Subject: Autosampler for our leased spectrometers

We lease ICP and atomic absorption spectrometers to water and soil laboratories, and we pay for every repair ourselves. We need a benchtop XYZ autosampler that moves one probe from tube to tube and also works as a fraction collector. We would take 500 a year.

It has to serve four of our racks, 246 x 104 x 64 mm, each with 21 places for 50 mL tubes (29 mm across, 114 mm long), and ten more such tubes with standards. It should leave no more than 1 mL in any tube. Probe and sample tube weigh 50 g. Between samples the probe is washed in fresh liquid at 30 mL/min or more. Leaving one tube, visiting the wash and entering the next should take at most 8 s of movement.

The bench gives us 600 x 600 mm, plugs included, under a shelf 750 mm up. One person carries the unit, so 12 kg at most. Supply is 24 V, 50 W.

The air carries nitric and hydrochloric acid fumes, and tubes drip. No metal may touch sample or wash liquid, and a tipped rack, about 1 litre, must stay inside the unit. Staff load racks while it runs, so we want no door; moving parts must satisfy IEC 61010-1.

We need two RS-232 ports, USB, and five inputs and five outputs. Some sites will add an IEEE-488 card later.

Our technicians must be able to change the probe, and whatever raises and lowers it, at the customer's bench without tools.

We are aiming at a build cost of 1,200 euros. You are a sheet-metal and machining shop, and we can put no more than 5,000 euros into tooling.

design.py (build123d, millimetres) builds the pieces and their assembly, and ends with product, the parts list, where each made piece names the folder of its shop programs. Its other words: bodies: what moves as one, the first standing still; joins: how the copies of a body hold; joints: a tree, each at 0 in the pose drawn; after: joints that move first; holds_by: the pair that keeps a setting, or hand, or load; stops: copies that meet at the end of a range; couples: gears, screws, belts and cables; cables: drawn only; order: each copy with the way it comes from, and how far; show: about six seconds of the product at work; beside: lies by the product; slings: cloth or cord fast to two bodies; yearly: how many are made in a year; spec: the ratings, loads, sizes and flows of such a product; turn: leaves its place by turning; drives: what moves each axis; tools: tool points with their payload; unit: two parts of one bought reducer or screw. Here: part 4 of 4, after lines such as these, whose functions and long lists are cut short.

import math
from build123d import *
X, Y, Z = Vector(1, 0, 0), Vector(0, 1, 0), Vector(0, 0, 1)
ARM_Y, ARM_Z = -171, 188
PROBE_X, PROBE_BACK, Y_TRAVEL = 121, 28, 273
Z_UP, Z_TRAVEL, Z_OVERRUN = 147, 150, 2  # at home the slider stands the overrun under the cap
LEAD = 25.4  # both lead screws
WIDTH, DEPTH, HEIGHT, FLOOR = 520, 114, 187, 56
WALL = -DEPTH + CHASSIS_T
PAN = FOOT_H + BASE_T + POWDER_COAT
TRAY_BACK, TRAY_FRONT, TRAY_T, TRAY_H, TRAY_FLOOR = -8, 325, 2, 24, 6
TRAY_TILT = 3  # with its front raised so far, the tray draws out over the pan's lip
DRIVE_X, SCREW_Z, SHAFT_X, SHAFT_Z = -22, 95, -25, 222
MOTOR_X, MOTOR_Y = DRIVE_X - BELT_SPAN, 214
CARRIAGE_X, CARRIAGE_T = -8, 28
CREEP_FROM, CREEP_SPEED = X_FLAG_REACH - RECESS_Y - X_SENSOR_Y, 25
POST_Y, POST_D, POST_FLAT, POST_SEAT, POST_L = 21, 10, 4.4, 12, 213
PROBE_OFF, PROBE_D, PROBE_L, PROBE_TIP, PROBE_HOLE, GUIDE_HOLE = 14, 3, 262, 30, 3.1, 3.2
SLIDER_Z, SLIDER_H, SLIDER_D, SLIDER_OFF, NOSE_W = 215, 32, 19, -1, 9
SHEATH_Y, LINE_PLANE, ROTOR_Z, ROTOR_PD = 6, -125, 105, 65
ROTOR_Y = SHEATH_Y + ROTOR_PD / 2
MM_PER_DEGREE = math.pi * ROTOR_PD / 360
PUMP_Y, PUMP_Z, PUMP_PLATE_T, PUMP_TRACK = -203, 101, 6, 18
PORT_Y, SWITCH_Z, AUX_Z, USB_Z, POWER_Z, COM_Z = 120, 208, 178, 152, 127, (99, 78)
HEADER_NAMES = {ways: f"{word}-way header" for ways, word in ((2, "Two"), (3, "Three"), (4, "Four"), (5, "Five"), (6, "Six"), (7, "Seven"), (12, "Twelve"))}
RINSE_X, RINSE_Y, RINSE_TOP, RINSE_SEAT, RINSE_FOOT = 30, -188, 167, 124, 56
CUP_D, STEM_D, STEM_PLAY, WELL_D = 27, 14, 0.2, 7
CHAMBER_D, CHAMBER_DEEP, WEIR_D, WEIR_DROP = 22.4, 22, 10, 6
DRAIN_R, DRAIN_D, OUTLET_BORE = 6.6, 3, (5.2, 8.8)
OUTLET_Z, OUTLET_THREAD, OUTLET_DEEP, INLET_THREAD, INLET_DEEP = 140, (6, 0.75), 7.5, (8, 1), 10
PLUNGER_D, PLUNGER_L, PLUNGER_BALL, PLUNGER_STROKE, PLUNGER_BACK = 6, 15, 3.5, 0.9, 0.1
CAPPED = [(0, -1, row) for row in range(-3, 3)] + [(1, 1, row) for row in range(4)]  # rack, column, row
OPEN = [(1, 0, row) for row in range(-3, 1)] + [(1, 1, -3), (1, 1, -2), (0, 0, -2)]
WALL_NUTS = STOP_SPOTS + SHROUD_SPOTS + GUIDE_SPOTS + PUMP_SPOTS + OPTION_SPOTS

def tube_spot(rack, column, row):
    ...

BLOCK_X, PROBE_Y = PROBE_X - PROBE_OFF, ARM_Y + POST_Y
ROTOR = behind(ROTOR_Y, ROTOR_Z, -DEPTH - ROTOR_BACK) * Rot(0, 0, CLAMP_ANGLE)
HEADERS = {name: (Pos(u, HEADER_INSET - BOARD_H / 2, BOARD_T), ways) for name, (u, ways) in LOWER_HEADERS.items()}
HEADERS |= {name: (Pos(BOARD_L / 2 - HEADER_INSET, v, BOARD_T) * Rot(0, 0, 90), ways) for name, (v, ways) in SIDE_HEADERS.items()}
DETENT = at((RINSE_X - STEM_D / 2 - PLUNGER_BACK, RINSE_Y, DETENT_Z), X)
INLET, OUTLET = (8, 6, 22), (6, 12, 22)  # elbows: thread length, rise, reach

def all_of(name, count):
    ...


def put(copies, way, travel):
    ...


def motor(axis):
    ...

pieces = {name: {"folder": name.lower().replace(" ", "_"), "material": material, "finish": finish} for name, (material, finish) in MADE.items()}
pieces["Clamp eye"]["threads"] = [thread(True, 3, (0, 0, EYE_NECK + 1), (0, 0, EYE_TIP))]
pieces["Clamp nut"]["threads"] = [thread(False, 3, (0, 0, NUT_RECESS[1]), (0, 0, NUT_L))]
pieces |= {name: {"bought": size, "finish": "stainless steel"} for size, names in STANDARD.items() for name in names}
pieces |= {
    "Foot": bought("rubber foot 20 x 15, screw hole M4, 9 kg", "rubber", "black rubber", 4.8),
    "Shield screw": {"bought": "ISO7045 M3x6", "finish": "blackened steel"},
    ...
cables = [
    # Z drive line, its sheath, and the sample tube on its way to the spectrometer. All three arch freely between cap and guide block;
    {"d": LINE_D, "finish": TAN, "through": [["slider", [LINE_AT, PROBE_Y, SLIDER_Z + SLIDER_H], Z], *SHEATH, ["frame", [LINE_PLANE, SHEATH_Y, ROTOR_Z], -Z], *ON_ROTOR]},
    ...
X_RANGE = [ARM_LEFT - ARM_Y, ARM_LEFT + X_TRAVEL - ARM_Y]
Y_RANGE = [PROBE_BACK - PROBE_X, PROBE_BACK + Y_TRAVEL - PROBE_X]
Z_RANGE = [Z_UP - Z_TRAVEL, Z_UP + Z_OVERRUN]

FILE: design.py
CREEP_TIME = (CREEP_FROM + POST_Y - RINSE_Y) / CREEP_SPEED
PUMP_PARTS = [f"Pump {part}-1" for part in ("plate", "motor", "head", "lid", "rotor", "hoses")]
HEADER_COPIES = [copy for ways, name in HEADER_NAMES.items() for copy in all_of(name, [n for _, n in HEADERS.values()].count(ways))]
TUBES = all_of("Sample tube", len(CAPPED)) + all_of("Open tube", len(OPEN))


def over(x, y):
    """The X and Y values that bring the probe over a point."""
    return {"X": y - PROBE_Y, "Y": x - PROBE_X}


carriage_steps = [
    {"put": ["Carriage-1"]},
    put("Carriage bush-1", Y, 90), put("Bush spacer-1", Y, 55), put("Carriage bush-2", Y, 45), put("Bush circlip-1", Y, 10),
    put(["Y motor caps-1", "Y motor stator-1", "Y lead screw-1"], -X, 370), put(all_of("Y motor screw", 2), X, 40),
    put(all_of("Home sensor", 2), X, 20), put(all_of("Sensor screw", 2), X, 25),
    {"group": "face plate", "steps": [{"put": ["Face plate-1"]}, put(["Lamp bezel-1", "Power lamp-1"], X, 15)]},
    put("@face plate", X, 345), put(all_of("Face plate screw", 2), X, 15),
    put("Arm tube-1", X, 360), put(all_of("Arm set screw", 2), -Y, 20),
    {"group": "Y nut", "steps": [{"put": ["Nut carrier-1"]}, put("Y nut-1", X, 20), put("Y nut screw-1", Z, 10)]},
    put("@Y nut", X, 240),  # the screw turns as the nut is pushed on
    put(all_of("Arm rail", 2), X, 335), put("Arm cap-1", X, 25), put("Arm cap screw-1", -Z, 10),
    {"group": "chain bracket", "steps": [
        {"put": ["Chain bracket-1"]}, put(all_of("Chain bracket nut", 2), -Z, 25), put("Chain end-2", Z, 15), put(all_of("Moving end screw", 2), Z, 20),
        {"put": ["Carriage socket-1"], "path": [[0, 0, -12], [0, 20, 0]]}]},
    put("@chain bracket", -X, 50), put(all_of("Chain bracket screw", 2), -X, 15),
    put(["X lead screw-1", "X nut-1"], -Y, 450), put(all_of("X nut screw", 2), -Y, 20),
    put("Guide shaft-1", Y, 150),
    put(["Pulley-2", "Pulley set screws-2"], Y, 30),
    put(["Bearing inner ring-2", "Bearing outer ring-2"], Y, 15),
    {"group": "left end", "steps": [
        {"put": ["Left end plate-1"]}, put(["Bearing inner ring-1", "Bearing outer ring-1"], Y, 15), put("Bearing retainer-1", Y, 15), put(all_of("Retainer screw", 2), Y, 20),
        put("X flag-1", Y, 15), put(all_of("X flag screw", 2), Y, 20)]},
    put("@left end", -Y, 70), put("Shaft screw-1", -Y, 20), put("Bearing spacer-1", -Y, 20), put("Bearing nut-1", -Y, 15),
]
housing_steps = [
    {"put": ["Chassis-1"]},
    put(all_of("Floor nut", 4), Z, 10), put(all_of("Deck nut", 4), -Z, 10), put(all_of("Wall nut", len(WALL_NUTS)), X, 10),
    put(all_of("Board standoff", 6), -X, 15), put(all_of("Shield standoff", 6), -X, 35),
    put([*all_of("Serial port", 2), "Auxiliary port-1", "USB port-1"], X, 15), put(all_of("Jack post", 8), -X, 12),
    put("Power socket-1", -X, 25), put("Power socket nut-1", X, 25),
    put(["Power switch-1", "Switch rocker-1"], -X, 25), put("Grommet-1", -X, 10),
    {"group": "board", "steps": [{"put": ["Main board-1"]}, put(HEADER_COPIES, X, 10)]},
    put("@board", X, 30), put(all_of("Board screw", 6), X, 15),
    put(motor("Z"), X, 30), put(all_of("Z motor screw", 2), -X, 12), put(all_of("Stop screw", 2), -X, 12),
    put(["Earth lug-1", "Cable strap-1"], Z, 10), put(["Earth screw-1", "Strap screw-1"], Z, 12),
    put("Chain end-1", Z, 20), put(all_of("Fixed end screw", 2), Z, 20),
    {"group": "X motor", "steps": [
        {"put": ["Motor bracket-1"]}, put(all_of("Bracket nut", 2), Z, 10), put(motor("X"), -Y, 45),
        put(all_of("X motor screw", 4), -Y, 70), put(all_of("X motor nut", 4), Y, 10), put(["Pulley-1", "Pulley set screws-1"], Y, 20)]},
    put("@X motor", Z, 40), put(all_of("Bracket screw", 2), -Z, 12),
    {"group": "gantry", "steps": carriage_steps},
    put("@gantry", Z, 200), put("Floor screw-1", -Z, 15), put(all_of("End plate screw", 3), -X, 15),
    {"put": ["Belt-1"], "in_place": "wound"},  # endless: looped over both pulleys from the right, with the motor slid forward
    {"group": "right end", "steps": [
        {"put": ["Right end plate-1"]}, put("Right X flag-1", -Y, 15), put(all_of("X flag screw", 4)[2:], -Y, 20)]},
    put("@right end", Y, 25), put("Shaft screw-2", Y, 20), put("Floor screw-2", -Z, 15), put(all_of("End plate screw", 6)[3:], -X, 15),
    {"put": ["Cable chain-1"], "in_place": "threaded"},  # laid in and snapped on its two ends
    {"put": ["Chain plug-1"], "path": [[0, 0, -8], [0, 20, 0], [70, 0, 0]]}, {"put": all_of("Cable tie", 2), "in_place": "tied"},
    put("Splash shield-1", Z, 100), put(all_of("Shield screw", 6), X, 12),
    {"group": "rotor", "steps": [{"put": ["Z rotor-1"]}, put("Stop pin-1", X, 20), put("Line clamp-1", -X, 15), put("Clamp thumbscrew-1", -X, 20)]},
    put("Rotor shroud-1", -X, 30), put(all_of("Shroud screw", 4), -X, 25),
    put("@rotor", -X, 30), put("Rotor screw-1", ROTOR.y_axis.direction, 12),
    put("Sensor spacer-1", -X, 15), put("Home sensor-3", -X, 15), put("Z sensor screw-1", -X, 25),
    put("Option plate-1", -X, 10), put(all_of("Option plate screw", 4), -X, 12),
    put(PUMP_PARTS, -X, 60), put(all_of("Pump screw", 4), -X, 45),
    put(["Feed union-1", "Drain union-1"], Z, 20), put(["Feed union-2", "Drain union-2"], -Z, 20),
    {"group": "rinse station", "steps": [{"put": ["Rinse station-1"]}, put("Outlet elbow-1", -Y, 15), put("Inlet elbow-1", -Z, 15)]},
    {"group": "holder", "steps": [
        {"put": ["Rinse holder-1"]}, put(all_of("Holder dowel", 2), -X, 15),
        {"put": ["@rinse station"], "turn": {"at": [RINSE_X, RINSE_Y, RINSE_SEAT], "axis": Z, "angle": 90}, "path": [[0, 0, 120]]},
        put(["Detent plunger-1", "Detent ball-1"], -X, 30)]},  # screwed in until its ball seats in the dimple
    {"group": "cover", "steps": [{"put": ["Cover-1"]}, put("Holder plate-1", X, 15), put("@holder", X, 15), put(all_of("Holder screw", 2), -X, 20)]},
    put("@cover", X, 460), put(all_of("Cover front screw", 2), X, 20), put(all_of("Cover top screw", 2), Z, 15),
]
z_unit_steps = [
    {"put": ["Y block-1"]},
    put("Guide plate-1", -Z, 10), put(all_of("Guide plate screw", 2), -Z, 12),
    put("Y flag-1", -X, 20), put("Y flag screw-1", -Z, 10),
    {"group": "slider", "steps": [
        {"put": ["Z slider-1"]}, {"put": ["Drive line end-1"], "in_place": "threaded"},
        put(all_of("Clamp eye", 2), X, 12), put(all_of("Clamp nut", 2), X, 12)]},
    {"group": "post", "steps": [{"put": ["Z post-1"]}, put("Post cap-1", Z, 15), put("Sheath end-1", Z, 15), put("@slider", -Z, 60)]},
    put("@post", Z, 20), put("Post screw-1", -X, 15),
]

product = {
    "name": "Four-rack XYZ autosampler and fraction collector",
    "yearly": 500,
    "pieces": pieces,
    "bodies": {
        "frame": ["Base pan-1"],
        "carriage": [
            "Carriage-1", *all_of("Carriage bush", 2), "Bush spacer-1", "Bush circlip-1", "X nut-1", *all_of("X nut screw", 2), "Face plate-1", *all_of("Face plate screw", 2),
            "Power lamp-1", "Lamp bezel-1", *all_of("Home sensor", 2), *all_of("Sensor screw", 2), "Chain bracket-1", *all_of("Chain bracket screw", 2),
            *all_of("Chain bracket nut", 2), "Chain end-2", *all_of("Moving end screw", 2), "Y motor caps-1", "Y motor stator-1", *all_of("Y motor screw", 2),
            "Cable tie-2", "Carriage socket-1", "Chain plug-1", "Arm tube-1", *all_of("Arm set screw", 2), *all_of("Arm rail", 2), "Arm cap-1", "Arm cap screw-1"],
        "block": [
            "Y block-1", "Nut carrier-1", "Y nut-1", "Y nut screw-1", *all_of("Thumbscrew bush", 2), *all_of("Block thumbscrew", 2), "Y flag-1", "Y flag screw-1",
            "Guide plate-1", *all_of("Guide plate screw", 2), "Z post-1", "Post screw-1", "Post cap-1", "Sheath end-1"],
        "slider": ["Z slider-1", "Drive line end-1", *all_of("Clamp eye", 2), *all_of("Clamp nut", 2), "Probe-1", "Probe sleeve-1"],
        "x screw": ["X lead screw-1", "Pulley-2", "Pulley set screws-2", *all_of("Bearing inner ring", 2), "Bearing spacer-1", "Bearing nut-1"],
        "x rotor": ["X motor shaft-1", "Pulley-1", "Pulley set screws-1"],
        "y screw": ["Y lead screw-1"],
        "z rotor": ["Z rotor-1", "Z motor shaft-1", "Rotor screw-1", "Stop pin-1", "Line clamp-1", "Clamp thumbscrew-1"],
        "pump rotor": ["Pump rotor-1"],
        "rocker": ["Switch rocker-1"],
        "detent ball": ["Detent ball-1"],
    },
    "joins": [
        # Nuts, standoffs and tray stops are self-clinching: the sheet flows into a groove of their shank
        *[[nut, "Base pan-1", "press"] for nut in (*all_of("Foot nut", 4), *all_of("Tray stop", 2))],
        *[[nut, "Chassis-1", "press"] for nut in (*all_of("Floor nut", 4), *all_of("Deck nut", 4), *all_of("Wall nut", len(WALL_NUTS)))],
        *[[post, "Chassis-1", "press"] for post in (*all_of("Board standoff", 6), *all_of("Shield standoff", 6))],
        *[[nut, "Chain bracket-1", "press"] for nut in all_of("Chain bracket nut", 2)],
        *[[nut, "Motor bracket-1", "press"] for nut in all_of("Bracket nut", 2)],
        ["Bearing inner ring-2", "X lead screw-1", "press"],  # this journal is k5 and the clamped one h6; both are drawn at their nominal size
        *[[header, "Main board-1", "solder"] for header in HEADER_COPIES],
        ["Y nut-1", "Nut carrier-1", "press"], ["Post cap-1", "Z post-1", "press"],
        ["Stop pin-1", "Z rotor-1", "press"], *[[dowel, "Rinse holder-1", "press"] for dowel in all_of("Holder dowel", 2)],
        *[[union, "Pump hoses-1", "press"] for union in (*all_of("Feed union", 2), *all_of("Drain union", 2))],
        ["Drive line end-1", "Z slider-1", "crimp"],
        ["Power switch-1", "Chassis-1", "snap"], ["Lamp bezel-1", "Face plate-1", "snap"],
        ["Carriage socket-1", "Chain bracket-1", "snap"], ["Chain plug-1", "Carriage socket-1", "snap"],
        *[[tie, end, "tie"] for tie, end in zip(all_of("Cable tie", 2), all_of("Chain end", 2))],
        ["Power plug-1", "Power socket-1", "press"],  # held by the socket's contact spring
        ["Standards rack-1", "Tray-1", "weld"],  # hot-gas weld, PP to PP
        ["Tray-1", "Base pan-1", "rests"],
        *[[rack, "Tray-1", "rests"] for rack in all_of("Sample rack", 2)],
        *[[tube, f"Sample rack-{place[0] + 1}", "rests"] for tube, place in zip(TUBES, CAPPED + OPEN)],
    ],
    "joints": [
        {"name": "X", "type": "slide", "on": "frame", "moves": "carriage", "at": [SHAFT_X, ARM_Y, SHAFT_Z], "axis": Y, "range": X_RANGE, "after": {"Z": Z_UP}},
        {"name": "Y", "type": "slide", "on": "carriage", "moves": "block", "at": [BLOCK_X, ARM_Y, ARM_Z], "axis": X, "range": Y_RANGE, "after": {"Z": Z_UP}},
        {"name": "Z", "type": "slide", "on": "block", "moves": "slider", "at": [BLOCK_X, PROBE_Y, SLIDER_Z], "axis": Z, "range": Z_RANGE},
        {"name": "X screw", "type": "hinge", "on": "frame", "moves": "x screw", "at": [DRIVE_X, 0, SCREW_Z], "axis": Y},
        {"name": "X motor", "type": "hinge", "on": "frame", "moves": "x rotor", "at": [MOTOR_X, MOTOR_Y, SCREW_Z], "axis": Y},
        {"name": "Y screw", "type": "hinge", "on": "carriage", "moves": "y screw", "at": [CARRIAGE_X - CARRIAGE_T, ARM_Y, ARM_Z], "axis": X},
        {"name": "Z rotor", "type": "hinge", "on": "frame", "moves": "z rotor", "at": [WALL, ROTOR_Y, ROTOR_Z], "axis": X},
        {"name": "pump", "type": "hinge", "on": "frame", "moves": "pump rotor", "at": [-DEPTH, PUMP_Y, PUMP_Z], "axis": -X},
        {"name": "power", "type": "hinge", "on": "frame", "moves": "rocker", "at": [-DEPTH - 1, PORT_Y, SWITCH_Z], "axis": Y, "range": [-20, 0], "holds_by": ["Power switch-1", "Switch rocker-1"]},
        {"name": "detent", "type": "slide", "on": "frame", "moves": "detent ball", "at": list(DETENT.position), "axis": X, "range": [-PLUNGER_STROKE, 0], "holds_by": ["Detent plunger-1", "Detent ball-1"]},
    ],
    "couples": [
        {"follows": "X screw", "drive": "X", "ratio": -360 / LEAD, "between": ["X lead screw-1", "X nut-1"], "unit": True},
        {"follows": "X motor", "drive": "X screw", "between": ["Pulley-1", "Pulley-2"], "belt": "Belt-1"},
        {"follows": "Y screw", "drive": "Y", "ratio": -360 / LEAD, "between": ["Y lead screw-1", "Y nut-1"], "unit": True},
        {"follows": "Z rotor", "drive": "Z", "ratio": 1 / MM_PER_DEGREE, "cable": True},
    ],
    "stops": [
        {"joint": "X", "at": X_RANGE[0], "between": ["Carriage-1", "Left end plate-1"]},
        {"joint": "X", "at": X_RANGE[1], "between": ["Carriage-1", "Right end plate-1"]},
        {"joint": "Y", "at": Y_RANGE[0], "between": ["Nut carrier-1", "Arm tube-1"]},
        {"joint": "Y", "at": Y_RANGE[1], "between": ["Nut carrier-1", "Arm cap-1"]},
        {"joint": "Z", "at": Z_RANGE[0], "between": ["Stop pin-1", "Stop screw-2"]},
        {"joint": "Z", "at": Z_RANGE[1], "between": ["Z slider-1", "Post cap-1"]},
    ],
    # X: the belt's 0.25 N m on a lead of 25.4 at 65%; at 0.9 A the motor stalls at 0.37 N m.
    # Along its flags it creeps, at 0.12 A: 8 N, or 44 N/cm2 on a finger at the Y flag's edge (IEC 61010-1).
    # Y: a third of 0.25 N m at 1 A, likewise; on the way back 0.14 A, or 5 N. Z: 0.1 and 0.2 N m at 0.8 A on a radius of 32.5; on the way down 0.27 A, or 2 N at most.
    "drives": [
        {"joint": "X", "by": ["X motor caps-1", "X motor shaft-1"], "rated": 40, "peak": 60, "speed": 370, "brake": False},
        {"joint": "Y", "by": ["Y motor caps-1", "Y lead screw-1"], "rated": 13, "peak": 35, "speed": 340, "brake": False},
        {"joint": "Z", "by": ["Z motor caps-1", "Z motor shaft-1"], "rated": 3, "peak": 6, "speed": 430, "brake": False},
        {"joint": "pump", "by": ["Pump motor-1", "Pump rotor-1"], "rated": 0.15, "peak": 0.4, "speed": 600, "brake": False},
    ],
    "tools": [{"on": "Probe-1", "at": [PROBE_X, PROBE_Y, PROBE_TIP], "payload_kg": 0.05}],
    "slings": [["Cable chain-1", "frame", "carriage"]],
    "cables": cables,
    "beside": ["Rinse bottle-1", "Power supply-1"],
    "order": [
        {"put": ["Base pan-1"]},
        put(all_of("Foot nut", 4), Z, 10), put(all_of("Tray stop", 2), -Z, 20), put(all_of("Foot", 4), -Z, 10), put(all_of("Foot screw", 4), -Z, 25),
        {"group": "housing", "steps": housing_steps},
        put("@housing", Z, 60), *[put(list(pair), -Z, 70) for pair in zip(all_of("Base screw", 4), all_of("Base washer", 4))],
        {"group": "tray", "steps": [{"put": ["Tray-1"]}, put("Standards rack-1", Z, 30)]},
        {"put": ["@tray"], "turn": {"at": [TRAY_BACK, 0, PAN + TRAY_H], "axis": -Y, "angle": TRAY_TILT}, "path": [[50, 0, 0], [0, 0, 20], [300, 0, 0]]},
        {"group": "Z unit", "steps": z_unit_steps},
        put("@Z unit", X, 270), put(all_of("Thumbscrew bush", 2), Z, 12), put(all_of("Block thumbscrew", 2), Z, 20),
        {"group": "guide block", "steps": [{"put": ["Guide block-1"]}, put("Sheath end-2", Z, 15)]},  # the loose block is spun on
        put("@guide block", -X, 20), put(all_of("Guide thumbscrew", 2), -X, 20),
        {"group": "first rack", "steps": [{"put": ["Sample rack-1"]}, put([t for t, p in zip(TUBES, CAPPED + OPEN) if p[0] == 0], Z, 70), put(all_of("Tube cap", 6), Z, 15)]},
        {"group": "second rack", "steps": [{"put": ["Sample rack-2"]}, put([t for t, p in zip(TUBES, CAPPED + OPEN) if p[0] == 1], Z, 70), put(all_of("Tube cap", 10)[6:], Z, 15)]},
        {"put": ["@first rack"], "path": [[0, 0, 25], [280, 0, 0]]},
        put("@second rack", Z, 130),
        put(["Probe-1", "Probe sleeve-1"], Z, 400),
        put(["Serial plug-1", "Power plug-1"], -X, 20),
        put(["Rinse bottle-1", "Power supply-1"], -X, 30),
    ],
    "show": [
        {"move": {"Z": Z_UP}, "seconds": 0.6},
        {"move": over(RINSE_X, CREEP_FROM + POST_Y), "seconds": 0.5},
        {"move": over(RINSE_X, RINSE_Y), "seconds": CREEP_TIME, "steady": True},
        {"move": {"Z": Z_UP - 95}, "seconds": 0.4},
        {"move": {"pump": 360}, "seconds": 0.6, "steady": True},
        {"move": {"Z": Z_UP}, "seconds": 0.4},
        {"move": over(RINSE_X, CREEP_FROM + POST_Y), "seconds": CREEP_TIME, "steady": True},
        {"move": over(*tube_spot(3, 0, 3)), "seconds": 1.6},
        {"move": over(*tube_spot(1, 0, 0)), "seconds": 1.1},
        {"move": {"Z": 5}, "seconds": 0.6},
    ],
    "spec": {
        "grams": 10500,
        "volts": 24,
        "watts": 50,
        "flows": [
            {"of": "water", "bar": 0, "in": [RINSE_X, RINSE_Y - INLET[2] + 2, RINSE_FOOT - INLET[1]], "out": [RINSE_X, RINSE_Y, RINSE_TOP - WEIR_DROP - 2], "bore": 2},
            {"of": "water", "bar": 0, "in": [RINSE_X, RINSE_Y - DRAIN_R, RINSE_TOP - CHAMBER_DEEP - 1], "out": [RINSE_X, RINSE_Y - CUP_D / 2 - OUTLET[1], OUTLET_Z - OUTLET[2] + 2], "bore": 2},
        ],
    },
}
